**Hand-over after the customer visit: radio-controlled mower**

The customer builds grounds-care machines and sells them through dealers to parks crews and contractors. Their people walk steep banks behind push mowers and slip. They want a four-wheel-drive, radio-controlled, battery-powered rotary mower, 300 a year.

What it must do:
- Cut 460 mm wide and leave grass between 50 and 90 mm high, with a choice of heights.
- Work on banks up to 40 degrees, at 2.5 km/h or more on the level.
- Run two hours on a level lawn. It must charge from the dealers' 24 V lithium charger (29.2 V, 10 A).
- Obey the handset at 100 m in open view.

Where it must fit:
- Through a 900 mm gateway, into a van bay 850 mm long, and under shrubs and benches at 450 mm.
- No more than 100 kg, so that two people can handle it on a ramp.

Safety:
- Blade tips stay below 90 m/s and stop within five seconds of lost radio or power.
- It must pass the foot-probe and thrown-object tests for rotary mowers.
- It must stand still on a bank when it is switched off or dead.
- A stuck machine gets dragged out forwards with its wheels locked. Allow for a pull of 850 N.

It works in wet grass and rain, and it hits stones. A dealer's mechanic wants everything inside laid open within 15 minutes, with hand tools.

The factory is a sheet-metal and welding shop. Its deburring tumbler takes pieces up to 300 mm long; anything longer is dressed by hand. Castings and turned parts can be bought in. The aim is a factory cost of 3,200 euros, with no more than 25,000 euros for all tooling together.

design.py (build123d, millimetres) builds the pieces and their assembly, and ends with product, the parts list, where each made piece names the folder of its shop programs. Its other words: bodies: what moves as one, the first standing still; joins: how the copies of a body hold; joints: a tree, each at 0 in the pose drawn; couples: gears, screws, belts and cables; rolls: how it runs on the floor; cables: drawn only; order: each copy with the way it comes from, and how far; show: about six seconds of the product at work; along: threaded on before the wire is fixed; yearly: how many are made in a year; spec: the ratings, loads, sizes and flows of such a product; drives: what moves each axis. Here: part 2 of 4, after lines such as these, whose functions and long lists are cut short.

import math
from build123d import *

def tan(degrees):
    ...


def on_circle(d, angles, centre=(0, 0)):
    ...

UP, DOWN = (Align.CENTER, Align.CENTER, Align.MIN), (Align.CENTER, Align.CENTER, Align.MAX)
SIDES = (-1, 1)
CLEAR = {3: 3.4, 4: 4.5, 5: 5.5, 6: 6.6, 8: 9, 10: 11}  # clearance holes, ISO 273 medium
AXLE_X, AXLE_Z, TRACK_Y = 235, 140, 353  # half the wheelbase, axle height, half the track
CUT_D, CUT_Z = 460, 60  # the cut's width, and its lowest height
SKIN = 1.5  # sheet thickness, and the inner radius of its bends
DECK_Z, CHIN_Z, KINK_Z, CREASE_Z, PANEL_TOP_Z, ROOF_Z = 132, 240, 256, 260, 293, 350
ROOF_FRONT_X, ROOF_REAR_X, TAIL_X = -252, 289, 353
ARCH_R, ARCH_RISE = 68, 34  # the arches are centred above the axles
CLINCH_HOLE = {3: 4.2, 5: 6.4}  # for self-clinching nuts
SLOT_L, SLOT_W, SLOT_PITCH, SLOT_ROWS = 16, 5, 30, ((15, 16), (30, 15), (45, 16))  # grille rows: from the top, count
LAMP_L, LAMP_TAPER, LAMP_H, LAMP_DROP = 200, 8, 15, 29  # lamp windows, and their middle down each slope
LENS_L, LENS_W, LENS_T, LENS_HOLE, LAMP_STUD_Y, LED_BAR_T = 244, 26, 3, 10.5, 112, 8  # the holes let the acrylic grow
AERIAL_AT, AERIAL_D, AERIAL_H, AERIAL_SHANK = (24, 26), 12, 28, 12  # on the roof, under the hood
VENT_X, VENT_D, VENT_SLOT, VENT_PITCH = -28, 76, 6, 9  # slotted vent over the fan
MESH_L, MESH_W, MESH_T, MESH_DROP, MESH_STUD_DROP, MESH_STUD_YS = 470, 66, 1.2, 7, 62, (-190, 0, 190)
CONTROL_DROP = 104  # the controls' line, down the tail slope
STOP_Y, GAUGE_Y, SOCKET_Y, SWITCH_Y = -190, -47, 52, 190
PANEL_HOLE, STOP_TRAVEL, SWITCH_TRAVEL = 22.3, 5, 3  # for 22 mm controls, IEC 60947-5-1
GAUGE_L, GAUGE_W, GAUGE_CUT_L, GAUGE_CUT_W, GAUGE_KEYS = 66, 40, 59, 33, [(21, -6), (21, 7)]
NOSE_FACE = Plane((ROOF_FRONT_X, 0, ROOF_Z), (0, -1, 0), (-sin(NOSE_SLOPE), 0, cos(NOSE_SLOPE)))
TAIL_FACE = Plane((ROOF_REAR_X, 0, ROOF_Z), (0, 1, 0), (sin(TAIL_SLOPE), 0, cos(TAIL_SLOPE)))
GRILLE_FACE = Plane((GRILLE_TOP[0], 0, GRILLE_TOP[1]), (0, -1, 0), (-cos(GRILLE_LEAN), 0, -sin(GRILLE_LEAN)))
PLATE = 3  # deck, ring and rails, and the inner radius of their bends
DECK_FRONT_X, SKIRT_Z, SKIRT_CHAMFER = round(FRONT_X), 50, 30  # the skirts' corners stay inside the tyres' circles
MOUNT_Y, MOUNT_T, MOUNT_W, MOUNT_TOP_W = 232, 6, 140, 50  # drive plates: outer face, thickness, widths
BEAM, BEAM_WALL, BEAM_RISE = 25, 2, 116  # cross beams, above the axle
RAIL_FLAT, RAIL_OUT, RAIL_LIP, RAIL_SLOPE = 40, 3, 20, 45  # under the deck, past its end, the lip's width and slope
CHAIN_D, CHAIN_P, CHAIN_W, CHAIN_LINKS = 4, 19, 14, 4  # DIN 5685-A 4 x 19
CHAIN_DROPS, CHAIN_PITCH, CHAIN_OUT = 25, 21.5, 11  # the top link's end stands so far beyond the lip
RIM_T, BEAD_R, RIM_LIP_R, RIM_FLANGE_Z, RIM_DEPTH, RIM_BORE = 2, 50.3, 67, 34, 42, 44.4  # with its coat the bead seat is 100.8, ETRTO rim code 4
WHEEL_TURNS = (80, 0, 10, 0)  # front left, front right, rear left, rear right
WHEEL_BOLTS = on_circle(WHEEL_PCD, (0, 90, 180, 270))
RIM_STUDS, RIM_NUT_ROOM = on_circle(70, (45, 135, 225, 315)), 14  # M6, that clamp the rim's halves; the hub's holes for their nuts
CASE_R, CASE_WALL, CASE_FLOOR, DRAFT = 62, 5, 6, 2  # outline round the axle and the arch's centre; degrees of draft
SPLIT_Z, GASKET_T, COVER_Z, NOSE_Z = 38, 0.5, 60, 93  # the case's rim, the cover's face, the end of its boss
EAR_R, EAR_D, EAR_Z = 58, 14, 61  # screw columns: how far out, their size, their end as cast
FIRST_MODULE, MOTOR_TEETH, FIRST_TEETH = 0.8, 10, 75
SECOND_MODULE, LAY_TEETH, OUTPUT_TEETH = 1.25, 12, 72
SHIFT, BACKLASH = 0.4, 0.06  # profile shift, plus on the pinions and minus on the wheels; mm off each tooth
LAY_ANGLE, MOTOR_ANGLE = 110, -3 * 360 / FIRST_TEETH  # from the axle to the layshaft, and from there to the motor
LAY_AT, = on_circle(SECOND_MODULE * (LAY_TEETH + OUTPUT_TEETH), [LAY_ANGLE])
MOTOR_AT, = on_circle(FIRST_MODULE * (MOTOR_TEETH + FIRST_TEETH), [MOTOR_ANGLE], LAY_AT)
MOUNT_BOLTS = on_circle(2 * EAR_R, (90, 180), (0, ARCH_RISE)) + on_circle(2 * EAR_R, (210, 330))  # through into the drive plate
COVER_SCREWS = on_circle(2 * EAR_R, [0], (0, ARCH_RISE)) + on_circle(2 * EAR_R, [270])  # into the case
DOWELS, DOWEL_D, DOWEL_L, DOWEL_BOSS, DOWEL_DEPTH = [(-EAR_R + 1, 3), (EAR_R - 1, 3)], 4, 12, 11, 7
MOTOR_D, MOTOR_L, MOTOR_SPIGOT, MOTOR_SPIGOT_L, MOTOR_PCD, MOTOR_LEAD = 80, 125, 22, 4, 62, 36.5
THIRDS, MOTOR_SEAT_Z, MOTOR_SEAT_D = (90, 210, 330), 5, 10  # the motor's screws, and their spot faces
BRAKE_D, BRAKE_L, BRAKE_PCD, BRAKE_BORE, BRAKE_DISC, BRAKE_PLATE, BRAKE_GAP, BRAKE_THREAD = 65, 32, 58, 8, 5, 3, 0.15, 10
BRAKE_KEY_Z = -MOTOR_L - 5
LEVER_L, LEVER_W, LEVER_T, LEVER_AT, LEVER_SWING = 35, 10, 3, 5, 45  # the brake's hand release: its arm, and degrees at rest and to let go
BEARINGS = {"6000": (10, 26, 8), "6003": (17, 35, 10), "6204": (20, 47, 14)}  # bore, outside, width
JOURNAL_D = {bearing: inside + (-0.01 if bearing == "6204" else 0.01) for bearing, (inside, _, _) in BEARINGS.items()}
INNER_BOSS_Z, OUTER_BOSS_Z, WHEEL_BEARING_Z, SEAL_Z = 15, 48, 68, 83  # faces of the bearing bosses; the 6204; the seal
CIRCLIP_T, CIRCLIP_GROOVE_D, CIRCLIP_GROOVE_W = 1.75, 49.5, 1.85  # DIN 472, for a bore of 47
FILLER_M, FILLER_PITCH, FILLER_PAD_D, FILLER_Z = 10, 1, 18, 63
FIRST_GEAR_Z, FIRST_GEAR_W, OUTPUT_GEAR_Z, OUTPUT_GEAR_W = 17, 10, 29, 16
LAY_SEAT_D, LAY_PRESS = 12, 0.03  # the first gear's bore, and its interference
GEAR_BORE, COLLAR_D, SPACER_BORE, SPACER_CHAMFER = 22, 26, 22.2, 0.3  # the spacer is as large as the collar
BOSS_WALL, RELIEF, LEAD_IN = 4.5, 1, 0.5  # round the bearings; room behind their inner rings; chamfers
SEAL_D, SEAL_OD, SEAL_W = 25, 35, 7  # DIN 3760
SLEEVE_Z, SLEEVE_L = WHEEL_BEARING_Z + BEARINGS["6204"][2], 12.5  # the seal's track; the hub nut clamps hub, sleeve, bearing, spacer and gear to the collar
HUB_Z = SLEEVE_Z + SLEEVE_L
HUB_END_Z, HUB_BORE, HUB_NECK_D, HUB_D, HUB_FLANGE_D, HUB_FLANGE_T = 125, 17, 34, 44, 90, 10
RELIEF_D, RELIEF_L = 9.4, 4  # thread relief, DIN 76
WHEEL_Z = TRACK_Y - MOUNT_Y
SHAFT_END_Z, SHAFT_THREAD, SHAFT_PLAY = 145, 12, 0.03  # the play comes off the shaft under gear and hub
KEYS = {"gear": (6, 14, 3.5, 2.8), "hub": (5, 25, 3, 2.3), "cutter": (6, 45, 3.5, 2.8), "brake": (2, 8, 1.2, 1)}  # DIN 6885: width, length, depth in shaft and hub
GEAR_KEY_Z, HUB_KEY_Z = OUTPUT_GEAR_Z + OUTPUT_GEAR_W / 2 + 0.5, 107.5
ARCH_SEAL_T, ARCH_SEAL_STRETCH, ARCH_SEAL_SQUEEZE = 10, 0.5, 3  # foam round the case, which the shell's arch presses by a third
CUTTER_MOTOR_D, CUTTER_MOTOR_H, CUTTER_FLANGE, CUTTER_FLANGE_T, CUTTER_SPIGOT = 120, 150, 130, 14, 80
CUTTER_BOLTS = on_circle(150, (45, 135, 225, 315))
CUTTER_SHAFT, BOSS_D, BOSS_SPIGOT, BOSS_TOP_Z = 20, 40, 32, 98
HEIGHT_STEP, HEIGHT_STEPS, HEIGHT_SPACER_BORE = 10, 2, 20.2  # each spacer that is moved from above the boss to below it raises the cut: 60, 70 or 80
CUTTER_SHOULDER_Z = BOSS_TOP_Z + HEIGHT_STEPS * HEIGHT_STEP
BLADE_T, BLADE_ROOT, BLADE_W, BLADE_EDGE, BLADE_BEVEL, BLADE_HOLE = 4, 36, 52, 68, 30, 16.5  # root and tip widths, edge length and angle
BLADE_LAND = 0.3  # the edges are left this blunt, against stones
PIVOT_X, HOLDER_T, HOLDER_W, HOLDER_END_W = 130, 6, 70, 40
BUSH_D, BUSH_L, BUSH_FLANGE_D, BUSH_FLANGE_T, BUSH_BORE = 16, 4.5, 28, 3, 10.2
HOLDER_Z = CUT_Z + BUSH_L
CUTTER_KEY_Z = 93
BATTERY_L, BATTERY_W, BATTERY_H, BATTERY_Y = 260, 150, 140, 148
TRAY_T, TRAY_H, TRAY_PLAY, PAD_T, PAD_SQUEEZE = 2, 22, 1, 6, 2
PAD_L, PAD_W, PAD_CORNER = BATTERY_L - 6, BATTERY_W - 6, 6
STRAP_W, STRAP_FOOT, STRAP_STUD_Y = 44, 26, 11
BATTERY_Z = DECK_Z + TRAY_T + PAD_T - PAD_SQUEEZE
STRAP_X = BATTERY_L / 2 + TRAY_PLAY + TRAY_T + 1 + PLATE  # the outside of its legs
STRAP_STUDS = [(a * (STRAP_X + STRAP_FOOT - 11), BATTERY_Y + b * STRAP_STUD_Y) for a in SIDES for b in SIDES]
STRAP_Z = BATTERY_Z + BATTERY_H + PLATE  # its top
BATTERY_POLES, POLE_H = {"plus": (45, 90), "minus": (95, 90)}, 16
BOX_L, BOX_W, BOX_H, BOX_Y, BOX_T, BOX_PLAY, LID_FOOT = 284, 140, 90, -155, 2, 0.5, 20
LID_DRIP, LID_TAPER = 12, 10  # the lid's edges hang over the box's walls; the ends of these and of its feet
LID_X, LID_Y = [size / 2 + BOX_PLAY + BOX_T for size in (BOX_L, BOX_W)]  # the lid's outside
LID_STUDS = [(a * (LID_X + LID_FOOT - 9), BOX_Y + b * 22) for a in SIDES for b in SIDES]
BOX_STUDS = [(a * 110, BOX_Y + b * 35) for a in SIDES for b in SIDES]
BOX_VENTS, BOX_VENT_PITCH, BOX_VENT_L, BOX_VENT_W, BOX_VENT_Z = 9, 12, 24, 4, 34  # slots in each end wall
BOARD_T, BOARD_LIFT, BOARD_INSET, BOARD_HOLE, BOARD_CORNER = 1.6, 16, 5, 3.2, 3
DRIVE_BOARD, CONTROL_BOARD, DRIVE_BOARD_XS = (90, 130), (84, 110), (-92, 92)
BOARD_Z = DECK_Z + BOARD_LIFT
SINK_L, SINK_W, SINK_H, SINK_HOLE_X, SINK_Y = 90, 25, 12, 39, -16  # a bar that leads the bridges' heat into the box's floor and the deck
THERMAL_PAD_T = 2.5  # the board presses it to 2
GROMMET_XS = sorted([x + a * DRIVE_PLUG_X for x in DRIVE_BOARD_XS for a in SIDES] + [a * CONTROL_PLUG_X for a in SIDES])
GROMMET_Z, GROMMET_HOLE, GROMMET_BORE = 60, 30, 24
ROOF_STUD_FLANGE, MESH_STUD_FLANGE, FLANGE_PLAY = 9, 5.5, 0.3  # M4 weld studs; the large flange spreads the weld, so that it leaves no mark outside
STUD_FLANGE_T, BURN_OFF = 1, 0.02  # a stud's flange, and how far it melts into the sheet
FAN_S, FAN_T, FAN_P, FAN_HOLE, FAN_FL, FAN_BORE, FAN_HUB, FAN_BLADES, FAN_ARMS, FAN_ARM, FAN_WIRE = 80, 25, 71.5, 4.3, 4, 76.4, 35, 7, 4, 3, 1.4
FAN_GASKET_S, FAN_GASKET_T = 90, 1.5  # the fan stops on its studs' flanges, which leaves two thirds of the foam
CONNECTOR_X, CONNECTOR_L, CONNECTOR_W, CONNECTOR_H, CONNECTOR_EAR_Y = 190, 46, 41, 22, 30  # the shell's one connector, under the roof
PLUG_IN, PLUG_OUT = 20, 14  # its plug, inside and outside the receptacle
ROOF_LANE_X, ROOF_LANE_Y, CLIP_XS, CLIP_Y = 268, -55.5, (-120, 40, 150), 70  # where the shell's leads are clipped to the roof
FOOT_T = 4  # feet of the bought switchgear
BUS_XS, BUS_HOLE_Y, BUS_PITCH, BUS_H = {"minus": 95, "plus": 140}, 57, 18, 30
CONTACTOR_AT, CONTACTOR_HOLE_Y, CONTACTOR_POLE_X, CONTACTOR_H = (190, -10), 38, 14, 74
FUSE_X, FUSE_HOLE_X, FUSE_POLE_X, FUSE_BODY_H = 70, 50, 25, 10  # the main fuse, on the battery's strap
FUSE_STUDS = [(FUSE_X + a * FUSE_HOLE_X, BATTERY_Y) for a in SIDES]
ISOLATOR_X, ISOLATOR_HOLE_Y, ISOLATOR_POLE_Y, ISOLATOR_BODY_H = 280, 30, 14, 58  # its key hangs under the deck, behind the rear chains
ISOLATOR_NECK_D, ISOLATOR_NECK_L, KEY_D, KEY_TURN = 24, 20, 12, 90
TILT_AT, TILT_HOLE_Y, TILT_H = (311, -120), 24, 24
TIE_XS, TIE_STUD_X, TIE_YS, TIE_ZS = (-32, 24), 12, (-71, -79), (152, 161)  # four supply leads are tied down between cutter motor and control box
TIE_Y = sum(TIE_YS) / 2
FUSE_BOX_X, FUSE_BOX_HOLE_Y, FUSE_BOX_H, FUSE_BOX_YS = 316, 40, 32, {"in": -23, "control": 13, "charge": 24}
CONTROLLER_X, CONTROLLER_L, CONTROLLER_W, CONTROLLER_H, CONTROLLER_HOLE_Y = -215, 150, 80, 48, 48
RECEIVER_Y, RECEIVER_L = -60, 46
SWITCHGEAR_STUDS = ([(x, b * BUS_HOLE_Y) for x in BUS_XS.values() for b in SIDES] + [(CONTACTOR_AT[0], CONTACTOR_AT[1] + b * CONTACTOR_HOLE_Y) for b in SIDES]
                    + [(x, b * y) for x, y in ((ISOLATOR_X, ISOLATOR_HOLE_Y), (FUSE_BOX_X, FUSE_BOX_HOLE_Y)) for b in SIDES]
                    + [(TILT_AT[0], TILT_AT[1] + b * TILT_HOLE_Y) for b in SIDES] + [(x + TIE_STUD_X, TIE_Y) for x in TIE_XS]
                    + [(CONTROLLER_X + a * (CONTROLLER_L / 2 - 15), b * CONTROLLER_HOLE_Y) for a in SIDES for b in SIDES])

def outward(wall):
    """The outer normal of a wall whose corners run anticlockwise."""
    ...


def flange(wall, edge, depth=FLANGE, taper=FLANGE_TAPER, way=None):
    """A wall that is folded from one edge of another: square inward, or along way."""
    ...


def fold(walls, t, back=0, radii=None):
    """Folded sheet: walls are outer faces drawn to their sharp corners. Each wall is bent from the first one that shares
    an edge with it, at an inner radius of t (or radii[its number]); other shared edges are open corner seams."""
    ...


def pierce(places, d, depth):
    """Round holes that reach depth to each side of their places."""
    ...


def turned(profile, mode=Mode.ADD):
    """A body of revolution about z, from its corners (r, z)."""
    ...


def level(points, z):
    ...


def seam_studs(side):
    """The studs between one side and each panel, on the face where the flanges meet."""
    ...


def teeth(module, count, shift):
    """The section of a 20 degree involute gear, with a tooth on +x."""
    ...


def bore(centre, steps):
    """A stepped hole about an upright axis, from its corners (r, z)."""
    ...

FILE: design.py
def make_arch_seal():
    with BuildPart() as seal:  # an arch of foam that stands on the deck and closes the gap round the gearbox
        with BuildSketch():
            SlotCenterToCenter(2 * ARCH_RISE, 2 * (ARCH_R + ARCH_SEAL_SQUEEZE), rotation=90)
            SlotCenterToCenter(2 * ARCH_RISE, 2 * (CASE_R - ARCH_SEAL_STRETCH), rotation=90, mode=Mode.SUBTRACT)
            with Locations(*MOUNT_BOLTS, *COVER_SCREWS):
                Circle(EAR_D / 2, mode=Mode.SUBTRACT)
            with Locations((0, DECK_Z - AXLE_Z)):
                Rectangle(4 * ARCH_R, 2 * ARCH_R, align=(Align.CENTER, Align.MAX), mode=Mode.SUBTRACT)
        extrude(amount=ARCH_SEAL_T)
    return seal.part


def shaft_keyway(key, d, z):
    """A closed keyway on +x, to DIN 6885."""
    width, length, depth, _ = KEYS[key]
    with BuildSketch(Plane.YZ.offset(d / 2 - depth)) as slot:
        with Locations((0, z)):
            SlotOverall(length, width, rotation=90)
    extrude(slot.sketch, amount=2 * depth, mode=Mode.SUBTRACT)


def hub_keyway(key, d):
    """A broached keyway on +x, to DIN 6885."""
    width, _, _, depth = KEYS[key]
    Box(d / 2 + depth, width, 400, align=(Align.MIN, Align.CENTER, Align.CENTER), mode=Mode.SUBTRACT)


def key_place(key, d, z):
    return Plane((d / 2 - KEYS[key][2], 0, z), (0, 0, 1), (1, 0, 0)).location


def gear_bore(d, width):
    return [(d / 2 + LEAD_IN, 0), (d / 2, LEAD_IN), (d / 2, width - LEAD_IN), (d / 2 + LEAD_IN, width)]


def make_first_gear():
    with BuildPart() as gear:
        extrude(teeth(FIRST_MODULE, FIRST_TEETH, -SHIFT), amount=FIRST_GEAR_W)
        bore((0, 0), gear_bore(LAY_SEAT_D, FIRST_GEAR_W))
    return gear.part


def make_output_gear():
    with BuildPart() as gear:
        extrude(teeth(SECOND_MODULE, OUTPUT_TEETH, -SHIFT), amount=OUTPUT_GEAR_W)
        bore((0, 0), gear_bore(GEAR_BORE, OUTPUT_GEAR_W))
        hub_keyway("gear", GEAR_BORE)
    return gear.part


LAY_PINION = (FIRST_GEAR_Z + FIRST_GEAR_W, OUTER_BOSS_Z - 1)


def layshaft_profile(pinion):
    journal, width, seat_r = JOURNAL_D["6000"] / 2, BEARINGS["6000"][2], (LAY_SEAT_D + LAY_PRESS) / 2
    low, high = INNER_BOSS_Z - width, OUTER_BOSS_Z + width
    return [(journal - LEAD_IN, low), (journal, low + LEAD_IN), (journal, INNER_BOSS_Z), (seat_r - 0.3, INNER_BOSS_Z), (seat_r, INNER_BOSS_Z + 1), (seat_r, LAY_PINION[0]),
            (pinion, LAY_PINION[0]), (pinion, LAY_PINION[1]), (LAY_SEAT_D / 2, LAY_PINION[1]), (LAY_SEAT_D / 2, OUTER_BOSS_Z),
            (journal, OUTER_BOSS_Z), (journal, high - LEAD_IN), (journal - LEAD_IN, high)]


def solid_of(profile):
    turned([(0, profile[0][1]), *profile, (0, profile[-1][1])])


def make_layshaft():
    with BuildPart() as shaft:
        solid_of(layshaft_profile(LAY_SEAT_D / 2 + 0.2))
        extrude(Pos(0, 0, LAY_PINION[0]) * teeth(SECOND_MODULE, LAY_TEETH, SHIFT), amount=LAY_PINION[1] - LAY_PINION[0])
    return shaft.part


def output_shaft_profile():
    inner, outer = JOURNAL_D["6003"] / 2, JOURNAL_D["6204"] / 2
    gear, hub, thread = (GEAR_BORE - SHAFT_PLAY) / 2, (HUB_BORE - SHAFT_PLAY) / 2, SHAFT_THREAD / 2
    low, step, neck = INNER_BOSS_Z - BEARINGS["6003"][2], WHEEL_BEARING_Z - 1, HUB_END_Z - 3
    return [(inner - LEAD_IN, low), (inner, low + LEAD_IN), (inner, INNER_BOSS_Z), (GEAR_BORE / 2, INNER_BOSS_Z), (COLLAR_D / 2, INNER_BOSS_Z + 2), (COLLAR_D / 2, OUTPUT_GEAR_Z),
            (gear, OUTPUT_GEAR_Z), (gear, step - 1), (outer, step), (outer, HUB_Z - 3), (hub, HUB_Z - 1),
            (hub, neck - LEAD_IN), (hub - LEAD_IN, neck), (RELIEF_D / 2, neck), (RELIEF_D / 2, neck + RELIEF_L), (thread, neck + RELIEF_L),
            (thread, SHAFT_END_Z - 1.2), (thread - 1.2, SHAFT_END_Z)]


def make_output_shaft():
    with BuildPart() as shaft:
        solid_of(output_shaft_profile())
        shaft_keyway("gear", GEAR_BORE, GEAR_KEY_Z)
        shaft_keyway("hub", HUB_BORE, HUB_KEY_Z)
    return shaft.part


SPACER_L = WHEEL_BEARING_Z - OUTPUT_GEAR_Z - OUTPUT_GEAR_W


def make_gear_spacer():
    with BuildPart() as spacer:
        Cylinder(COLLAR_D / 2, SPACER_L, align=UP)
        Cylinder(SPACER_BORE / 2, SPACER_L, align=UP, mode=Mode.SUBTRACT)
        chamfer(spacer.edges().filter_by(GeomType.CIRCLE), SPACER_CHAMFER)
    return spacer.part


def hub_profile():
    face, c = WHEEL_Z - RIM_T, LEAD_IN
    return [(HUB_NECK_D / 2 - c, HUB_Z), (HUB_NECK_D / 2, HUB_Z + c), (HUB_NECK_D / 2, face - HUB_FLANGE_T - 3), (HUB_NECK_D / 2 + 3, face - HUB_FLANGE_T),
            (HUB_FLANGE_D / 2 - c, face - HUB_FLANGE_T), (HUB_FLANGE_D / 2, face - HUB_FLANGE_T + c), (HUB_FLANGE_D / 2, face - c), (HUB_FLANGE_D / 2 - c, face),
            (HUB_D / 2, face), (HUB_D / 2, HUB_END_Z - 1), (HUB_D / 2 - 1, HUB_END_Z)]


def hub_bore():
    return [(HUB_BORE / 2 + LEAD_IN, HUB_Z), (HUB_BORE / 2, HUB_Z + LEAD_IN), (HUB_BORE / 2, HUB_END_Z)]


def make_hub():
    with BuildPart() as hub:
        solid_of(hub_profile())
        bore((0, 0), hub_bore())
        hub_keyway("hub", HUB_BORE)
        pierce(level(WHEEL_BOLTS, WHEEL_Z), 8, 2 * HUB_FLANGE_T)  # M8
        pierce(level(RIM_STUDS, WHEEL_Z), RIM_NUT_ROOM, 2 * HUB_FLANGE_T)
    return hub.part


def make_wheel_motor():
    with BuildPart() as motor:  # its face lies on z = 0, the body toward -z
        r = MOTOR_D / 2
        solid_of([(r - 0.5, -MOTOR_L), (r, 0.5 - MOTOR_L), (r, 22 - MOTOR_L), (r - 1, 22 - MOTOR_L), (r - 1, -14), (r, -14), (r, -0.5), (r - 0.5, 0),
                  (MOTOR_SPIGOT / 2 - 0.02, 0), (MOTOR_SPIGOT / 2 - 0.02, MOTOR_SPIGOT_L - 0.5), (MOTOR_SPIGOT / 2 - 0.5, MOTOR_SPIGOT_L)])
        bore((0, 0), [(4.05, -MOTOR_L), (4.05, 20 - MOTOR_L), (25, 20 - MOTOR_L), (25, -16), (6.05, -16), (6.05, MOTOR_SPIGOT_L)])
        pierce(on_circle(MOTOR_PCD, THIRDS), 5, 13)
        pierce(level(on_circle(BRAKE_PCD, THIRDS), -MOTOR_L), 3, BRAKE_THREAD)
    return motor.part


def make_wheel_motor_rotor():
    with BuildPart() as rotor:  # the pinion is cut on the shaft
        solid_of([(3.5, -MOTOR_L - 12), (BRAKE_BORE / 2, -MOTOR_L - 11.5), (BRAKE_BORE / 2, 20.2 - MOTOR_L), (14, 20.2 - MOTOR_L), (14, 36 - MOTOR_L), (24, 36 - MOTOR_L),
                  (24, -24), (9, -24), (9, -16.2), (6, -16.2), (6, FIRST_GEAR_Z - 2)])
        extrude(Pos(0, 0, FIRST_GEAR_Z - 2) * teeth(FIRST_MODULE, MOTOR_TEETH, SHIFT), amount=FIRST_GEAR_W + 3)
        shaft_keyway("brake", BRAKE_BORE, BRAKE_KEY_Z)
    return rotor.part


def make_brake_body():
    low = BRAKE_DISC + BRAKE_PLATE + BRAKE_GAP
    with BuildPart() as body:
        with Locations((0, 0, low)):
            Cylinder(BRAKE_D / 2, BRAKE_L - low, align=UP)
        chamfer(body.edges().group_by(Axis.Z)[-1], 0.5)
        with Locations(*on_circle(BRAKE_PCD, THIRDS)):
            Cylinder(5.5 / 2, low + 1, align=UP)
        aside = math.degrees(math.asin((LEVER_W / 2 + 2) / 20))
        with Locations(*level(on_circle(40, (LEVER_AT - aside, LEVER_AT + LEVER_SWING + aside)), BRAKE_L)):
            Cylinder(2, LEVER_T, align=UP)  # the lever's stops
        pierce([(0, 0)], 15, BRAKE_L)
        pierce(on_circle(BRAKE_PCD, THIRDS), 3.2, BRAKE_L)
    return body.part


def make_brake_lever():
    with BuildPart() as lever:  # its cam draws the plate off the disc and opens a switch; neither is drawn
        with BuildSketch(Plane.XY.offset(BRAKE_L + 0.1)):
            Circle(11)
            SlotCenterPoint((LEVER_L / 2, 0), (LEVER_L, 0), LEVER_W)
        extrude(amount=LEVER_T)
        with Locations((0, 0, BRAKE_L + LEVER_T)):
            Cylinder(7.45, 18, align=DOWN)
        with Locations((LEVER_L, 0, BRAKE_L + LEVER_T)):
            Cylinder(LEVER_W / 2 - 1, 10, align=UP)  # grip
    return lever.part


def make_brake_plate():
    with BuildPart() as plate:
        with Locations((0, 0, BRAKE_DISC)):
            Cylinder(BRAKE_D / 2 - 0.5, BRAKE_PLATE, align=UP)
        pierce([(0, 0)], 15, BRAKE_L)
        pierce(on_circle(BRAKE_PCD, THIRDS), 5.9, BRAKE_L)
    return plate.part


def make_brake_disc():
    with BuildPart() as disc:
        Cylinder(24, BRAKE_DISC, align=UP)
        Cylinder(7, 10, align=UP)
        pierce([(0, 0)], BRAKE_BORE, 10)
        hub_keyway("brake", BRAKE_BORE)
    return disc.part


# ======== Cutter: a keyed holder with two swinging blades

def boss_profile():
    c = LEAD_IN
    return [(BOSS_SPIGOT / 2 - c, HOLDER_Z), (BOSS_SPIGOT / 2, HOLDER_Z + c), (BOSS_SPIGOT / 2, HOLDER_Z + HOLDER_T), (BOSS_D / 2, HOLDER_Z + HOLDER_T),
            (BOSS_D / 2, BOSS_TOP_Z - 1), (BOSS_D / 2 - 1, BOSS_TOP_Z)]


def boss_bore():
    return [(CUTTER_SHAFT / 2, HOLDER_Z), (CUTTER_SHAFT / 2, BOSS_TOP_Z - LEAD_IN), (CUTTER_SHAFT / 2 + LEAD_IN, BOSS_TOP_Z)]


def make_cutter_boss():
    with BuildPart() as boss:
        solid_of(boss_profile())
        bore((0, 0), boss_bore())
        hub_keyway("cutter", CUTTER_SHAFT)
    return boss.part


def make_height_spacer():
    with BuildPart() as spacer:
        Cylinder(BOSS_SPIGOT / 2, HEIGHT_STEP, align=UP)
        Cylinder(HEIGHT_SPACER_BORE / 2, HEIGHT_STEP, align=UP, mode=Mode.SUBTRACT)
        chamfer(spacer.edges().filter_by(GeomType.CIRCLE), SPACER_CHAMFER)
        hub_keyway("cutter", CUTTER_SHAFT)
    return spacer.part


def make_blade_holder():
    with BuildPart() as holder:
        with BuildSketch() as outline:
            end = PIVOT_X + HOLDER_END_W / 2
            quarter = [(end, HOLDER_END_W / 2), (HOLDER_W, HOLDER_W / 2)]
            half = quarter + [(-x, y) for x, y in quarter[::-1]]
            Polygon(*half, *[(-x, -y) for x, y in half], align=None)
            fillet(outline.vertices(), HOLDER_END_W / 2 - 2)
            Circle(BOSS_SPIGOT / 2 + 0.15, mode=Mode.SUBTRACT)
            with GridLocations(2 * PIVOT_X, 0, 2, 1):
                Circle(10 / 2, mode=Mode.SUBTRACT)  # M10
        extrude(amount=HOLDER_T)
    return holder.part


BLADE_L = math.sqrt((CUT_D / 2) ** 2 - (BLADE_W / 2) ** 2) - PIVOT_X  # its corners sweep the cut


def blade_blank():
    heel, step = BLADE_L - BLADE_EDGE, (BLADE_W - BLADE_ROOT) / 2
    half = [(0, BLADE_ROOT / 2), (heel - step, BLADE_ROOT / 2), (heel, BLADE_W / 2), (BLADE_L, BLADE_W / 2)]
    with BuildPart() as blank:
        with BuildSketch() as outline:
            Polygon(*half[::-1], *[(x, -y) for x, y in half], align=None)
            fillet(outline.vertices().group_by(Axis.X)[1], 3)
            Circle(BLADE_ROOT / 2)
            Circle(BLADE_HOLE / 2, mode=Mode.SUBTRACT)
        extrude(amount=BLADE_T)
    return blank.part


def make_blade():
    with BuildPart() as blade:  # both edges are ground, so that a worn blade can be turned over
        add(blade_blank())
        with BuildSketch(Plane.YZ):
            for b in SIDES:
                Polygon((b * BLADE_W / 2, BLADE_LAND), (b * BLADE_W / 2, BLADE_T), (b * (BLADE_W / 2 - (BLADE_T - BLADE_LAND) / tan(BLADE_BEVEL)), BLADE_T), align=None)
        extrude(amount=BLADE_L, mode=Mode.SUBTRACT)
    return blade.part


def bush_profile():
    r = BUSH_FLANGE_D / 2
    return [(r, -BUSH_FLANGE_T), (r, 0), (BUSH_D / 2, 0), (BUSH_D / 2, BUSH_L - 0.3), (BUSH_D / 2 - 0.3, BUSH_L)]


def make_blade_bush():
    with BuildPart() as bush:
        solid_of(bush_profile())
        pierce([(0, 0)], BUSH_BORE, BUSH_L)
    return bush.part


def make_cutter_motor():
    with BuildPart() as motor:  # it stands on z = 0
        with BuildSketch():
            RectangleRounded(CUTTER_FLANGE, CUTTER_FLANGE, 12)
        extrude(amount=CUTTER_FLANGE_T)
        r = CUTTER_MOTOR_D / 2
        solid_of([(CUTTER_SPIGOT / 2 - 1, -6), (CUTTER_SPIGOT / 2, -5), (CUTTER_SPIGOT / 2, 1), (r - 6, 1), (r - 6, CUTTER_MOTOR_H - 18), (r, CUTTER_MOTOR_H - 18),
                  (r, CUTTER_MOTOR_H - 4), (r - 4, CUTTER_MOTOR_H)])
        with Locations((0, 0, CUTTER_FLANGE_T)), PolarLocations(r - 4, 24):
            Box(7, 3, CUTTER_MOTOR_H - 18 - CUTTER_FLANGE_T, align=UP)  # cooling fins
        bore((0, 0), [(12.55, -6), (12.55, 20), (33, 20), (33, 120), (8.55, 120), (8.55, 138)])
        pierce(CUTTER_BOLTS, 8, CUTTER_FLANGE_T)
    return motor.part


def make_cutter_motor_rotor():
    r, end = (CUTTER_SHAFT - SHAFT_PLAY) / 2, HOLDER_Z + 2
    with BuildPart() as rotor:
        solid_of([(r - 1, end), (r, end + 1), (r, CUTTER_SHOULDER_Z), (12.5, CUTTER_SHOULDER_Z), (12.5, DECK_Z - 10), (36, DECK_Z - 10), (36, DECK_Z - 8), (12.5, DECK_Z - 8),  # slinger
                  (12.5, DECK_Z + 20.2), (32, DECK_Z + 20.2), (32, DECK_Z + 119.8), (8.5, DECK_Z + 119.8), (8.5, DECK_Z + 136)])
        pierce([(0, 0, end)], 10, 26)
        shaft_keyway("cutter", CUTTER_SHAFT, CUTTER_KEY_Z)
    return rotor.part


# ======== Battery, control box and boards

def floor_of(length, width, z=0):
    """A level wall that faces down."""
    return [Vector(a * length / 2, b * width / 2, z) for a, b in ((-1, -1), (-1, 1), (1, 1), (1, -1))]


def hat(half, width, height, foot, t, taper=0):
    """The walls of a hat section: a top, two legs at x = +-half, and two feet that stand on z = 0."""
    top = floor_of(2 * half, width, height)[::-1]
    legs = [flange(top, edge, height - t, 0) for edge in (0, 2)]
    return [top, *legs, *[flange(leg, 2, foot, taper, outward(leg)) for leg in legs]]


def make_battery_tray():
    floor = floor_of(BATTERY_L + 2 * (TRAY_PLAY + TRAY_T), BATTERY_W + 2 * (TRAY_PLAY + TRAY_T))
    with BuildPart() as tray:
        fold([floor, *[flange(floor, edge, TRAY_H, 8) for edge in range(4)]], TRAY_T)
    return tray.part


def make_battery_pad():
    with BuildPart() as pad:
        with BuildSketch():
            RectangleRounded(PAD_L, PAD_W, PAD_CORNER)
        extrude(amount=PAD_T)
    return pad.part


def make_battery_strap():
    with BuildPart() as strap:
        fold(hat(STRAP_X, STRAP_W, STRAP_Z - DECK_Z, STRAP_FOOT, PLATE), PLATE)
        pierce([(x, y - BATTERY_Y) for x, y in STRAP_STUDS], CLEAR[5], PLATE)
        pierce([(x, 0, STRAP_Z - DECK_Z) for x, _ in FUSE_STUDS], 5, PLATE)  # for M5 clinch studs
    return strap.part


def board_holes(length, width):
    return [(a * (length / 2 - BOARD_INSET), b * (width / 2 - BOARD_INSET)) for a in SIDES for b in SIDES]


SINK_HOLES = [(a * SINK_HOLE_X, 0) for a in SIDES]
DRIVE_BOARD_HOLES = board_holes(*DRIVE_BOARD) + [(x, SINK_Y) for x, _ in SINK_HOLES]
STANDOFFS = [(x + middle, y) for middle in DRIVE_BOARD_XS for x, y in DRIVE_BOARD_HOLES] + board_holes(*CONTROL_BOARD)


def make_control_box():
    floor = floor_of(BOX_L, BOX_W)
    with BuildPart() as box:
        fold([floor, flange(floor, 1, BOX_H, 0), flange(floor, 3, BOX_H, 0)], BOX_T)
        pierce(STANDOFFS, CLINCH_HOLE[3], BOX_T)
        pierce([(x, y - BOX_Y) for x, y in BOX_STUDS], CLEAR[5], BOX_T)
        pierce([Pos(x, BOX_W / 2, GROMMET_Z) * Rot(90, 0, 0) for x in GROMMET_XS], GROMMET_HOLE, BOX_T)
    return box.part


def make_control_lid():
    top, *ends = hat(LID_X, 2 * LID_Y, BOX_H + BOX_PLAY + BOX_T + 1, LID_FOOT, BOX_T, LID_TAPER)
    with BuildPart() as lid:
        fold([top, *ends, *[flange(top, edge, LID_DRIP, LID_TAPER) for edge in (1, 3)]], BOX_T)
        pierce([(x, y - BOX_Y) for x, y in LID_STUDS], CLEAR[5], BOX_T)
        with BuildSketch(Plane.YZ):
            with Locations((0, BOX_VENT_Z)), GridLocations(BOX_VENT_PITCH, 0, BOX_VENTS, 1):
                SlotOverall(BOX_VENT_L, BOX_VENT_W, rotation=90)
        extrude(amount=LID_X, both=True, mode=Mode.SUBTRACT)
    return lid.part


def bare_board(size, holes):
    with BuildPart() as board:
        with BuildSketch():
            RectangleRounded(*size, BOARD_CORNER)
            with Locations(*holes):
                Circle(BOARD_HOLE / 2, mode=Mode.SUBTRACT)
        extrude(amount=BOARD_T)
    return board.part


def make_drive_board():
    return bare_board(DRIVE_BOARD, DRIVE_BOARD_HOLES)


def make_control_board():
    return bare_board(CONTROL_BOARD, board_holes(*CONTROL_BOARD))


def make_heat_sink():
    with BuildPart() as sink:  # it drops over two standoffs
        Box(SINK_L, SINK_W, SINK_H, align=UP)
        pierce(SINK_HOLES, CLEAR[4], SINK_H)
    return sink.part


def make_thermal_pad():
    with BuildPart() as pad:
        with BuildSketch():
            RectangleRounded(SINK_L, SINK_W, 1)
            with Locations(*SINK_HOLES):
                Circle(CLEAR[4] / 2, mode=Mode.SUBTRACT)
        extrude(amount=THERMAL_PAD_T)
    return pad.part


def make_fan_gasket():
    with BuildPart() as gasket:
        with BuildSketch():
            RectangleRounded(FAN_GASKET_S, FAN_GASKET_S, 5)
            Circle(FAN_BORE / 2, mode=Mode.SUBTRACT)
            with GridLocations(FAN_P, FAN_P, 2, 2):
                Circle((ROOF_STUD_FLANGE + FLANGE_PLAY) / 2, mode=Mode.SUBTRACT)
        extrude(amount=FAN_GASKET_T)
    return gasket.part


# ======== Bought electrics, as they are sold

def block(length, width, height, r, z=0, at_xy=(0, 0), mode=Mode.ADD):
    with BuildSketch(Plane.XY.offset(z)) as outline:
        with Locations(at_xy):
            RectangleRounded(length, width, r)
    extrude(outline.sketch, amount=height, mode=mode)


def poles(places, m, z, top):
    """Terminal studs with their nuts."""
    with BuildSketch(Plane.XY.offset(z)) as nuts:
        with Locations(*places):
            RegularPolygon(0.8 * m, 6, major_radius=False)
    extrude(nuts.sketch, amount=m)
    with Locations(*level(places, z)):
        Cylinder(m / 2, top - z, align=UP)


def make_battery():
    with BuildPart() as battery:
        block(BATTERY_L, BATTERY_W, BATTERY_H, 8)
        chamfer(battery.edges().group_by(Axis.Z)[-1] + battery.edges().group_by(Axis.Z)[0], 3)
        poles([(x, y - BATTERY_Y) for x, y in BATTERY_POLES.values()], 8, BATTERY_H, BATTERY_H + POLE_H)
    return battery.part


def make_bus_bar():
    with BuildPart() as bus:
        block(24, 2 * BUS_HOLE_Y + 14, FOOT_T, 4)
        block(20, 5 * BUS_PITCH + 6, 16, 3)
        poles([(0, BUS_PITCH * i) for i in range(-2, 3)], 6, 16, BUS_H)
        pierce([(0, b * BUS_HOLE_Y) for b in SIDES], CLEAR[5], FOOT_T)
    return bus.part


def make_contactor():
    with BuildPart() as contactor:
        block(30, 2 * CONTACTOR_HOLE_Y + 14, FOOT_T, 4)
        Cylinder(23, 42, align=UP)
        block(52, 40, 18, 6, 42)
        poles([(a * CONTACTOR_POLE_X, 0) for a in SIDES], 8, 60, CONTACTOR_H)
        block(16, 10, 8, 1, 28, (0, -25))  # the coil's plug
        pierce([(0, b * CONTACTOR_HOLE_Y) for b in SIDES], CLEAR[5], FOOT_T)
    return contactor.part


def make_main_fuse():
    with BuildPart() as fuse:
        block(2 * FUSE_HOLE_X + 14, 32, FOOT_T, 4)
        block(2 * FUSE_POLE_X + 26, 28, FUSE_BODY_H, 3)
        block(28, 19, 12, 2, FUSE_BODY_H)  # the fuse link
        poles([(a * FUSE_POLE_X, 0) for a in SIDES], 8, FUSE_BODY_H, FUSE_BODY_H + POLE_H)
        pierce([(a * FUSE_HOLE_X, 0) for a in SIDES], CLEAR[5], FOOT_T)
    return fuse.part


def make_isolator_body():
    with BuildPart() as body:  # its neck goes down through the deck
        block(26, 2 * ISOLATOR_HOLE_Y + 14, FOOT_T, 6)
        solid_of([(ISOLATOR_NECK_D / 2 - 1, -ISOLATOR_NECK_L), (ISOLATOR_NECK_D / 2, 1 - ISOLATOR_NECK_L), (ISOLATOR_NECK_D / 2, 0), (22, 0), (22, ISOLATOR_BODY_H)])
        poles([(0, b * ISOLATOR_POLE_Y) for b in SIDES], 8, ISOLATOR_BODY_H, ISOLATOR_BODY_H + POLE_H)
        pierce([(0, b * ISOLATOR_HOLE_Y) for b in SIDES], CLEAR[5], FOOT_T)
        pierce([(0, 0)], KEY_D + 0.2, ISOLATOR_NECK_L)
        with BuildSketch(Plane.XY.offset(-ISOLATOR_NECK_L + 4)):  # the key's lug turns a quarter in this groove
            Circle(KEY_D / 2 + 3.2)
            with Locations((-2, -2)):
                Rectangle(KEY_D, KEY_D, align=Align.MIN, mode=Mode.INTERSECT)
        extrude(amount=4.2, mode=Mode.SUBTRACT)
        with Locations((0, 0, -ISOLATOR_NECK_L)):  # and comes out here, switched off
            Box(4.2, KEY_D / 2 + 3, 5, align=(Align.CENTER, Align.MIN, Align.MIN), mode=Mode.SUBTRACT)
    return body.part


def make_isolator_key():
    with BuildPart() as key:  # drawn switched on; a quarter turn opens the battery's lead and frees it
        solid_of([(KEY_D / 2, -ISOLATOR_NECK_L - 8), (KEY_D / 2, ISOLATOR_NECK_L - 0.1)])
        with Locations((0, 0, -ISOLATOR_NECK_L + 4.1)):
            Box(KEY_D / 2 + 2.5, 4, 4, align=(Align.MIN, Align.CENTER, Align.MIN))  # lug
        block(8, 46, -18, 3, -ISOLATOR_NECK_L - 4)  # grip
    return key.part


def make_terminal_boot():
    with BuildPart() as boot:  # it is pushed over the nut of an M8 pole; the lead leaves along x
        Cylinder(10, POLE_H + 6, align=UP)
        with Locations(Pos(0, 0, POLE_H - 3) * Rot(0, 90, 0)):
            Cylinder(8, 16, align=UP)
            Cylinder(6.2, 16, align=UP, mode=Mode.SUBTRACT)
        Cylinder(7.2, POLE_H + 4, align=UP, mode=Mode.SUBTRACT)
    return boot.part


def make_tie_mount():
    half, low, high = TIE_YS[0] - TIE_Y + 3.9, TIE_ZS[0] - 3.9 - DECK_Z, TIE_ZS[1] + 3.2 - DECK_Z
    with BuildPart() as mount:  # with its tie drawn closed; the leads run along x
        block(TIE_STUD_X + 12, 14, FOOT_T, 3, at_xy=(TIE_STUD_X / 2 + 1, 0))
        Box(8, 12, low, align=UP)
        with BuildSketch(Plane.YZ):
            with Locations((0, (low + high) / 2)):
                RectangleRounded(2 * half + 2.4, high - low + 2.4, 4)
                RectangleRounded(2 * half, high - low, 2.8, mode=Mode.SUBTRACT)
        extrude(amount=2.4, both=True)
        pierce([(TIE_STUD_X, 0)], CLEAR[5], FOOT_T)
    return mount.part


def make_tilt_switch():
    with BuildPart() as switch:
        block(22, 2 * TILT_HOLE_Y + 14, FOOT_T, 4)
        block(30, 30, TILT_H, 4)
        pierce([(0, b * TILT_HOLE_Y) for b in SIDES], CLEAR[5], FOOT_T)
    return switch.part

def make_fuse_box():
    with BuildPart() as box:
        block(24, 2 * FUSE_BOX_HOLE_Y + 14, FOOT_T, 4)
        block(24, 60, 20, 3)
        poles([(0, FUSE_BOX_YS["in"])], 5, 20, FUSE_BOX_H)
        block(23, 22, 12, 2, 20, (0, -4))  # the cover over the two blade fuses
        with Locations(*[(0, FUSE_BOX_YS[way], 20) for way in ("control", "charge")]):
            Box(6.3, 0.8, 8, align=UP)  # tabs
        pierce([(0, b * FUSE_BOX_HOLE_Y) for b in SIDES], CLEAR[5], FOOT_T)
    return box.part


def make_shell_receptacle():
    ears = [(0, b * CONNECTOR_EAR_Y) for b in SIDES]
    with BuildPart() as receptacle:  # the plug comes from -x
        block(16, 2 * CONNECTOR_EAR_Y + 16, FOOT_T, 4)
        block(CONNECTOR_L, CONNECTOR_W, CONNECTOR_H, 2)
        with Locations((-CONNECTOR_L / 2, 0, CONNECTOR_H / 2)):
            Box(2 * PLUG_IN, CONNECTOR_W - 4, CONNECTOR_H - 4, mode=Mode.SUBTRACT)
        with Locations((8 - CONNECTOR_L / 2, 0, CONNECTOR_H)):
            Box(4, 8, 0.6, align=UP)  # catch
        pierce(ears, CLEAR[4], FOOT_T)
        pierce(ears, ROOF_STUD_FLANGE + FLANGE_PLAY, STUD_FLANGE_T + 0.2)
    return receptacle.part


def make_shell_plug():
    mouth, top = -CONNECTOR_L / 2, CONNECTOR_H
    with BuildPart() as plug:
        block(PLUG_IN + PLUG_OUT, CONNECTOR_W - 4.2, CONNECTOR_H - 4.2, 2, 2.1, (mouth + (PLUG_IN - PLUG_OUT) / 2, 0))
        with BuildSketch(Plane.XZ):  # latch
            Polygon(*[(mouth + x, top + z) for x, z in ((-PLUG_OUT + 2, -3), (-PLUG_OUT + 5, -3), (-PLUG_OUT + 5, 0.7), (10.1, 0.7), (10.1, 0), (12, 0), (14, 2), (-PLUG_OUT + 2, 2))], align=None)
        extrude(amount=4, both=True)
    return plug.part


def make_cable_clip():
    with BuildPart() as clip:  # the leads run along x
        block(20, 20, 1.5, 2)
        with BuildSketch(Plane.YZ):
            Polygon((9, 1), (9, 8.5), (-8.5, 8.5), (-8.5, 3), (-7, 3), (-7, 7), (7.5, 7), (7.5, 1), align=None)
        extrude(amount=5, both=True)
    return clip.part


def make_cutter_controller():
    with BuildPart() as controller:
        block(CONTROLLER_L, 2 * CONTROLLER_HOLE_Y + 14, FOOT_T, 4)
        block(CONTROLLER_L, CONTROLLER_W, CONTROLLER_H - 10, 4)
        with Locations((0, 0, CONTROLLER_H - 10)), GridLocations(0, 8, 1, 9):
            Box(CONTROLLER_L - 8, 2, 10, align=UP)
        pierce([(x - CONTROLLER_X, y) for x, y in SWITCHGEAR_STUDS[-4:]], CLEAR[5], FOOT_T)
    return controller.part


def make_receiver():
    with BuildPart() as receiver:
        block(17, RECEIVER_L, 14, 2)
    return receiver.part


def make_aerial():
    r = AERIAL_D / 2
    with BuildPart() as aerial:  # the roof is its ground plane; it seals its own hole
        solid_of([*shank(6, AERIAL_SHANK), (r, 0), (r, 5), (r - 1.5, 7), (r - 2, AERIAL_H)])
        fillet(aerial.edges().group_by(Axis.Z)[-1], 2)
    return aerial.part


def make_led_bar():
    with BuildPart() as bar:
        block(LENS_L, 20, LED_BAR_T, 3)
        block(LAMP_L, LAMP_H, 3, 2, mode=Mode.SUBTRACT)
        with GridLocations(20, 0, 10, 1):
            Box(5, 5, 3, align=UP)
        pierce([(b * LAMP_STUD_Y, 0) for b in SIDES], CLEAR[4], LED_BAR_T)
    return bar.part


def make_dust_mesh():
    with BuildPart() as mesh:  # wire cloth with a hemmed edge, drawn with coarse holes
        with BuildSketch():
            with Locations((0, -MESH_DROP - MESH_W / 2)):
                Rectangle(MESH_L, MESH_W)
            with Locations(*[(y, -MESH_STUD_DROP) for y in MESH_STUD_YS]):
                Circle((MESH_STUD_FLANGE + FLANGE_PLAY) / 2, mode=Mode.SUBTRACT)
            with Locations((0, -SLOT_ROWS[1][0])), GridLocations(SLOT_PITCH / 4, 0, 61, 1):
                Rectangle(SLOT_PITCH / 4 - 2, 38, mode=Mode.SUBTRACT)
        extrude(amount=MESH_T)
    return mesh.part


def make_panel_nut():
    with BuildPart() as nut:
        with BuildSketch():
            RegularPolygon(13.5, 6, major_radius=False)
            Circle(11, mode=Mode.SUBTRACT)
        extrude(amount=3)
    return nut.part


def make_stop_body():
    with BuildPart() as body:
        solid_of([(11, -13), (11, 0), (16, 0), (16, 11), (14.5, 13)])
        pierce([(0, 0, 13)], 18.2, 2.5 + STOP_TRAVEL)
    return body.part


def make_stop_head():
    with BuildPart() as head:
        with Locations((0, 0, 19)):
            Cylinder(20, 14, align=UP)
        fillet(head.edges().group_by(Axis.Z)[-1], 5)
        with Locations((0, 0, 10.5)):
            Cylinder(9, 10, align=UP)
        with BuildSketch(Plane.XY.offset(33)):  # arrows that show the way to turn
            for a in (0, 120, 240):
                SlotArc(CenterArc((0, 0), 11, a, 75), 2.5)
        extrude(amount=-0.7, mode=Mode.SUBTRACT)
    return head.part


def make_stop_contacts():
    with BuildPart() as contacts:
        block(29, 29, -6, 2, -13)
        block(20, 38, -28, 1, -19)
    return contacts.part


def make_switch_body():
    with BuildPart() as body:
        solid_of([(10, -30), (10, -16), (11, -16), (11, 0), (15, 0), (15, 8), (14, 9.5)])
        pierce([(0, 0, 9.5)], 20.2, 6)
        with Locations((0, 0, -30)), GridLocations(11, 0, 2, 1):
            Box(0.8, 2.8, 7, align=DOWN)
    return body.part


def make_switch_button():
    with BuildPart() as button:
        solid_of([(10, 6.5), (10, 9.2), (9.4, 9.8)])
    return button.part


def make_charge_socket():
    with BuildPart() as socket:  # with its rubber cap shut
        block(44, 16, 3, 7)
        solid_of([(9, -28), (9, -14), (11, -14), (11, 0), (17, 0), (17, 4), (16, 4), (16, 10), (14, 12)])
        with Locations(Pos(0, 17, 6) * Rot(0, 90, 0)):
            Cylinder(4, 20)  # hinge
        block(12, 8, 3, 2, 7, (0, -17))  # thumb tab
    return socket.part


def make_gauge_body():
    length, width = GAUGE_CUT_L - 0.4, GAUGE_CUT_W - 0.4
    with BuildPart() as gauge:
        block(GAUGE_L, GAUGE_W, 3, 5)
        chamfer(gauge.edges().group_by(Axis.Z)[-1], 1)
        block(length - 6, width, -20, 1)
        block(8, 6, -4, 0.5, -20)  # socket for its lead
        with BuildSketch(Plane.XZ):  # two spring arms snap behind the panel and its coat
            for a in SIDES:
                x = length / 2
                Polygon(*[(a * u, v) for u, v in ((x - 4, -20), (x, -20), (x, -8), (x + 0.8, -SKIN - 0.2), (x, -SKIN - 0.2), (x, -0.4), (x - 1, -0.4), (x - 1, -18), (x - 4, -18))], align=None)
        extrude(amount=5, both=True)
        block(32, 15, -1, 1, 3, (-3, 1), Mode.SUBTRACT)
        pierce(level(GAUGE_KEYS, 3), 4.4, 1)
    return gauge.part


def make_gauge_display():
    with BuildPart() as display:
        block(31.8, 14.8, 0.8, 1, 2, (-3, 1))
    return display.part


def make_gauge_key():
    with BuildPart() as key:
        solid_of([(2.1, 2), (2.1, 3.6), (1.7, 4)])
    return key.part


def make_fan_frame():
    with BuildPart() as frame:
        with BuildSketch(Plane.XY, Plane.XY.offset(FAN_T - FAN_FL)):
            RectangleRounded(FAN_S, FAN_S, (FAN_S - FAN_P) * 0.42)
        extrude(amount=FAN_FL)
        with Locations((0, 0, FAN_T / 2)):
            Cylinder(FAN_S / 2 - 0.2, FAN_T)
            Cylinder(FAN_BORE / 2, FAN_T, mode=Mode.SUBTRACT)
        with Locations((0, 0, FAN_ARM / 2)):
            Cylinder(FAN_HUB / 2, FAN_ARM)  # motor's base, with the circuit board inside
        reach = (FAN_BORE + 1 - FAN_HUB) / 2 + 1
        for k in range(FAN_ARMS):
            with Locations(Location((0, 0, 0), (0, 0, 360 / FAN_ARMS * k - 90)) * Location((FAN_HUB / 2 - 1 + reach / 2, 0, FAN_ARM / 2))):
                Box(reach, 2 * FAN_WIRE + 1.4, FAN_ARM)
        with Locations(*[(x, y, FAN_T / 2) for x in (-FAN_P / 2, FAN_P / 2) for y in (-FAN_P / 2, FAN_P / 2)]):
            Cylinder(FAN_HOLE / 2 + 1.2, FAN_T)  # closed corners, for through screws
            Cylinder(FAN_HOLE / 2, FAN_T, mode=Mode.SUBTRACT)
        with Locations((0, -FAN_HUB / 2 + 1 - FAN_S / 2, FAN_WIRE / 2)):
            Box(2 * FAN_WIRE + 0.1, FAN_S, FAN_WIRE + 0.1, mode=Mode.SUBTRACT)  # the leads' channel, out through the flange
    return frame.part


def make_fan_rotor():
    low, high = FAN_ARM + 0.4, FAN_T - 0.5
    tall, tip = high - low - 0.8, FAN_BORE / 2 - 0.012 * FAN_S - 0.1
    with BuildPart() as blade:
        for r, lean in ((FAN_HUB / 2 - 0.6, 48), (tip + 2, 28)):
            c, s = math.cos(math.radians(lean)), math.sin(math.radians(lean))
            half = tall / s / 2 * 0.94
            with BuildSketch(Plane((r, 0, (low + high) / 2), (0, c, s), (1, 0, 0))):
                with BuildLine():
                    ThreePointArc((-half, 0), (0, half * 0.14 + 0.5 + FAN_S / 150), (half, 0))
                    ThreePointArc((half, 0), (0, half * 0.14), (-half, 0))
                make_face()
        loft()
        with Locations((0, 0, (low + high) / 2)):
            Cylinder(tip, high - low, mode=Mode.INTERSECT)
    with BuildPart() as rotor:
        with Locations((0, 0, (low + high) / 2)):
            Cylinder(FAN_HUB / 2, high - low)
        fillet(rotor.edges().group_by(Axis.Z)[-1], FAN_HUB * 0.04)
        for k in range(FAN_BLADES):
            add(blade.part.rotate(Axis.Z, 360 / FAN_BLADES * k))
    return rotor.part


# ======== Standard parts

def hexagon(flats, z, height, mode=Mode.ADD):
    with BuildSketch(Plane.XY.offset(z)) as outline:
        RegularPolygon(flats / 2, 6, major_radius=False)
    extrude(outline.sketch, amount=height, mode=mode)


def shank(m, length):
    return [(m / 2 - 0.6, -length), (m / 2, 0.6 - length), (m / 2, 0)]


def make_cap_screw(m, length):
    head, key = {3: (5.5, 2.5), 5: (8.5, 4), 6: (10, 5)}[m]
    with BuildPart() as screw:  # ISO 4762
        solid_of([*shank(m, length), (head / 2, 0), (head / 2, 0.9 * m), (head / 2 - 0.1 * m, m)])
        hexagon(key, m, -0.55 * m, Mode.SUBTRACT)
    return screw.part


def make_button_screw(m, length):
    head, high, key = {3: (5.7, 1.65, 2)}[m]
    with BuildPart() as screw:  # ISO 7380
        solid_of([*shank(m, length), (head / 2, 0), (head / 2, 0.2 * high), (0.4 * head, 0.7 * high), (0.26 * head, high)])
        hexagon(key, high, -0.6 * high, Mode.SUBTRACT)
    return screw.part


def hex_head(m, height):
    flats = {4: 7, 5: 8, 6: 10, 8: 13, 10: 16, 12: 18}[m]
    solid_of([(0.6 * flats, 0), (0.6 * flats, height - 0.06 * flats), (0.48 * flats, height)])
    hexagon(flats, 0, height, Mode.INTERSECT)
    return flats


def make_hex_bolt(m, length):
    with BuildPart() as bolt:  # ISO 4017
        hex_head(m, {8: 5.3, 10: 6.4}[m])
        solid_of(shank(m, length))
    return bolt.part


def make_flange_bolt():
    with BuildPart() as bolt:  # DIN 6921, M5 x 16
        hex_head(5, 5.4)
        solid_of([*shank(5, 16), (5.9, 0), (5.9, 1), (3.9, 1.8)])
    return bolt.part


def make_breather():
    with BuildPart() as plug:
        hexagon(14, 0, 4)
        solid_of([*shank(FILLER_M, 7), (5.5, 0), (5.5, 6), (4, 7)])
        pierce([(0, 0, -7)], 4, 12)  # up to its sintered cap
    return plug.part


def make_lock_nut(m):
    metal, high = {4: (3.2, 5), 5: (4.7, 6.2), 6: (5.2, 7), 10: (8.4, 11.4), 12: (10.8, 14.4)}[m]
    with BuildPart() as nut:  # ISO 7040
        flats = hex_head(m, metal)
        solid_of([(0.47 * flats, metal), (0.47 * flats, high - 0.1 * m), (0.4 * flats, high)])
        pierce([(0, 0)], m, high)
    return nut.part


def make_washer(hole, outside, thick):
    with BuildPart() as washer:
        turned([(hole / 2, 0), (outside / 2, 0), (outside / 2, thick), (hole / 2, thick)])
    return washer.part


def make_clinch_nut():
    with BuildPart() as nut:
        turned([(2.5, -0.9), (CLINCH_HOLE[5] / 2, -0.9), (CLINCH_HOLE[5] / 2, 0), (4.35, 0), (4.35, 2), (2.5, 2)])
    return nut.part


def make_standoff():
    return make_washer(3, CLINCH_HOLE[3], BOARD_LIFT)


def make_clinch_stud(m, length):
    with BuildPart() as stud:  # its head lies flush in the sheet's far face
        solid_of([(m / 2, 0), (m / 2, length - 0.6), (m / 2 - 0.6, length)])
    return stud.part


def make_weld_stud(length, flange_d):
    with BuildPart() as stud:  # M4, for capacitor discharge welding
        solid_of([(flange_d / 2, 0), (flange_d / 2, 0.75), (flange_d / 2 - 0.25, STUD_FLANGE_T), (1.77, STUD_FLANGE_T), (1.77, 2), (2, 2), (2, length - 0.4), (1.6, length)])
    return stud.part


def make_shell_pin():
    with BuildPart() as pin:  # it is welded in from below, flush with the deck's underside
        solid_of([(2.5, 0), (2.5, 9), (1.2, 12)])
    return pin.part


def make_circlip():
    outer, back, lug, eye, gap = CIRCLIP_GROOVE_D / 2, 4.4, 6.4, 2.5, 7.3
    eyes = [(a * (gap / 2 + eye), -(outer - lug + eye - 1)) for a in SIDES]
    with BuildPart() as ring:  # DIN 472; it thins toward its lugs
        with BuildSketch():
            Circle(outer)
            with Locations((0, -0.2 * back)):
                Circle(outer - 0.8 * back, mode=Mode.SUBTRACT)
            with Locations(*eyes):
                Circle(eye + 0.3)
                Circle(eye / 2, mode=Mode.SUBTRACT)
            Rectangle(gap, 2 * outer, align=(Align.CENTER, Align.MAX), mode=Mode.SUBTRACT)
        extrude(amount=CIRCLIP_T)
    return ring.part


def make_dowel():
    with BuildPart() as pin:  # ISO 2338
        Cylinder(DOWEL_D / 2, DOWEL_L, align=UP)
        chamfer(pin.edges().filter_by(GeomType.CIRCLE), 0.4)
    return pin.part


def make_key(key):
    width, length, _, _ = KEYS[key]
    with BuildPart() as part:  # DIN 6885 A
        with BuildSketch():
            SlotOverall(length, width)
        extrude(amount=width)
    return part.part


def make_bearing_ring(bearing, outer):
    inside, outside, width = BEARINGS[bearing]
    split = inside + 0.32 * (outside - inside)
    with BuildPart() as ring:
        add(make_washer(split + 0.6, outside, width) if outer else make_washer(inside, split, width))
        chamfer(ring.edges().filter_by(GeomType.CIRCLE).group_by(SortBy.RADIUS)[-1 if outer else 0], 0.3)
    return ring.part


def make_shaft_seal():
    r, h, w = SEAL_D / 2, (SEAL_OD - SEAL_D) / 2, SEAL_W
    ring = [(0.93, 0), (1, 0.1), (1, 0.9), (0.93, 1), (0.76, 1), (0.72, 0.95), (0.72, 0.28)]
    lip = [(0.3, 0.28), (0.25, 0.42), (0.4, 0.6), (0.36, 0.88), (0.23, 0.95), (0, 0.72), (0.205, 0.28), (0.2, 0.18), (0, 0.1), (0, 0.04), (0.22, 0)]
    with BuildPart() as seal:  # the air side lies on z = 0
        turned([(r + a * h, b * w) for a, b in ring] + [(r + a * w, b * w) for a, b in lip])
    return seal.part


def make_seal_sleeve():
    with BuildPart() as sleeve:
        add(make_washer(BEARINGS["6204"][0], SEAL_D, SLEEVE_L))
        chamfer(sleeve.edges().filter_by(GeomType.CIRCLE), SPACER_CHAMFER)
    return sleeve.part


def make_grommet():
    # A membrane across the bore grips each cable that is pushed through it; it is drawn open
    r, lip, flange_t = GROMMET_HOLE / 2, 18.5, 2.2
    with BuildPart() as grommet:
        turned([(GROMMET_BORE / 2, flange_t), (lip - 1, flange_t), (lip, 0), (r, 0), (r, -BOX_T), (lip, -BOX_T), (lip - 1, -BOX_T - flange_t), (GROMMET_BORE / 2, -BOX_T - flange_t)])
    return grommet.part


# ======== Where the pieces sit

FLIP = Rot(180, 0, 0)
CORNERS = ("front left", "front right", "rear left", "rear right")
DRIVES = [Plane((a * AXLE_X, b * MOUNT_Y, AXLE_Z), (-b, 0, 0), (0, b, 0)).location for a in SIDES for b in SIDES]
AXLES = [drive * Rot(0, 0, turn) for drive, turn in zip(DRIVES, WHEEL_TURNS)]
WHEELS = [axle * Pos(0, 0, WHEEL_Z) for axle in AXLES]
LAYSHAFTS = [drive * Pos(*LAY_AT) for drive in DRIVES]
MOTORS = [drive * Pos(*MOTOR_AT, -GASKET_T) for drive in DRIVES]
LAY_PHASE, ROTOR_PHASE = LAY_ANGLE + 180 - 180 / LAY_TEETH, MOTOR_ANGLE + 180 - 180 / MOTOR_TEETH  # a gap faces the mating tooth
ROTORS = [motor * Rot(0, 0, ROTOR_PHASE) for motor in MOTORS]
BRAKES = [motor * Pos(0, 0, -MOTOR_L) * Rot(0, 180, 0) for motor in MOTORS]
LEVERS = [brake * Rot(0, 0, LEVER_AT) for brake in BRAKES]
LAY_BEARINGS = [shaft * Pos(0, 0, z) for shaft in LAYSHAFTS for z in (INNER_BOSS_Z - BEARINGS["6000"][2], OUTER_BOSS_Z)]
INNER_BEARINGS = [drive * Pos(0, 0, INNER_BOSS_Z - BEARINGS["6003"][2]) for drive in DRIVES]
WHEEL_BEARINGS = [drive * Pos(0, 0, WHEEL_BEARING_Z) for drive in DRIVES]
PIVOTS = [Rot(0, 0, 180 * i) * Pos(PIVOT_X, 0, CUT_Z) for i in range(2)]
RAILS = [Pos(DECK_FRONT_X, 0, DECK_Z - PLATE) * Rot(0, 0, 180), Pos(TAIL_X, 0, DECK_Z - PLATE)]
RAIL_LIPS = [rail * Pos(RAIL_OUT, 0, 0) * Rot(0, RAIL_SLOPE, 0) for rail in RAILS]
DROPS = [lip * Pos(RAIL_LIP + CHAIN_OUT, CHAIN_PITCH * (i - CHAIN_DROPS // 2), -PLATE - CHAIN_D / 2) * Rot(0, -RAIL_SLOPE, 0)
         for lip in RAIL_LIPS for i in range(CHAIN_DROPS)]
SEAMS = [(side, panel, place.location) for side in SIDES for panel, place in seam_studs(side)]
# Inside the shell: z points inward from the sheet
LAMPS = [face.location * Pos(0, -LAMP_DROP, -SKIN) * FLIP for face in (NOSE_FACE, TAIL_FACE)]
LAMP_STUDS = [lamp * Pos(b * LAMP_STUD_Y, 0) for lamp in LAMPS for b in SIDES]
MESH_STUDS = [GRILLE_FACE.location * Pos(y, -MESH_STUD_DROP, -SKIN) * FLIP for y in MESH_STUD_YS]
VENT = Pos(VENT_X, 0, ROOF_Z - SKIN) * Rot(0, 180, 0)
FAN = VENT * Pos(0, 0, STUD_FLANGE_T - BURN_OFF)
CONNECTOR = Pos(CONNECTOR_X, 0, ROOF_Z - SKIN) * FLIP
CONNECTOR_STUDS = [CONNECTOR * Pos(0, b * CONNECTOR_EAR_Y) for b in SIDES]
CLIPS = ([Pos(x, ROOF_LANE_Y, ROOF_Z - SKIN) * FLIP for x in CLIP_XS]
         + [Pos(ROOF_LANE_X, b * CLIP_Y, ROOF_Z - SKIN) * FLIP * Rot(0, 0, 90) for b in SIDES])
FAN_HOLES = [Pos(a * FAN_P / 2, b * FAN_P / 2) for a in SIDES for b in SIDES]
STOP, GAUGE, SOCKET, SWITCH = [TAIL_FACE.location * Pos(y, -CONTROL_DROP) for y in (STOP_Y, GAUGE_Y, SOCKET_Y, SWITCH_Y)]
BOARD_TOP, SINK_Z, RECEIVER_Z = BOARD_Z + BOARD_T, DECK_Z + BOX_T, AXLE_Z + BEAM_RISE + BEAM / 2
WASHERS = {4: (4.3, 12, 1.6), 10: (10.5, 28, 4), 12: (13, 37, 3)}  # DIN 7349, DIN 6340 and ISO 7093: hole, outside, thickness
CUTTER_WASHER = Pos(0, 0, HOLDER_Z) * FLIP
FUSE, ISOLATOR, AERIAL = Pos(FUSE_X, BATTERY_Y, STRAP_Z), Pos(ISOLATOR_X, 0, DECK_Z), Pos(*AERIAL_AT, ROOF_Z)
# The poles that are live with the key out, each with its piece; x points along the lead
LIVE_POLES = [*[("Battery-1", Pos(*BATTERY_POLES[pole], BATTERY_Z + BATTERY_H) * Rot(0, 0, turn)) for pole, turn in (("plus", 90), ("minus", -90))],
              *[("Main fuse-1", FUSE * Pos(a * FUSE_POLE_X, 0, FUSE_BODY_H) * Rot(0, 0, turn)) for a, turn in zip(SIDES, (-90, 0))],
              ("Isolator body-1", ISOLATOR * Pos(0, ISOLATOR_POLE_Y, ISOLATOR_BODY_H) * Rot(0, 0, 90))]


def copies_of(piece, places):
    return [place * piece for place in places]
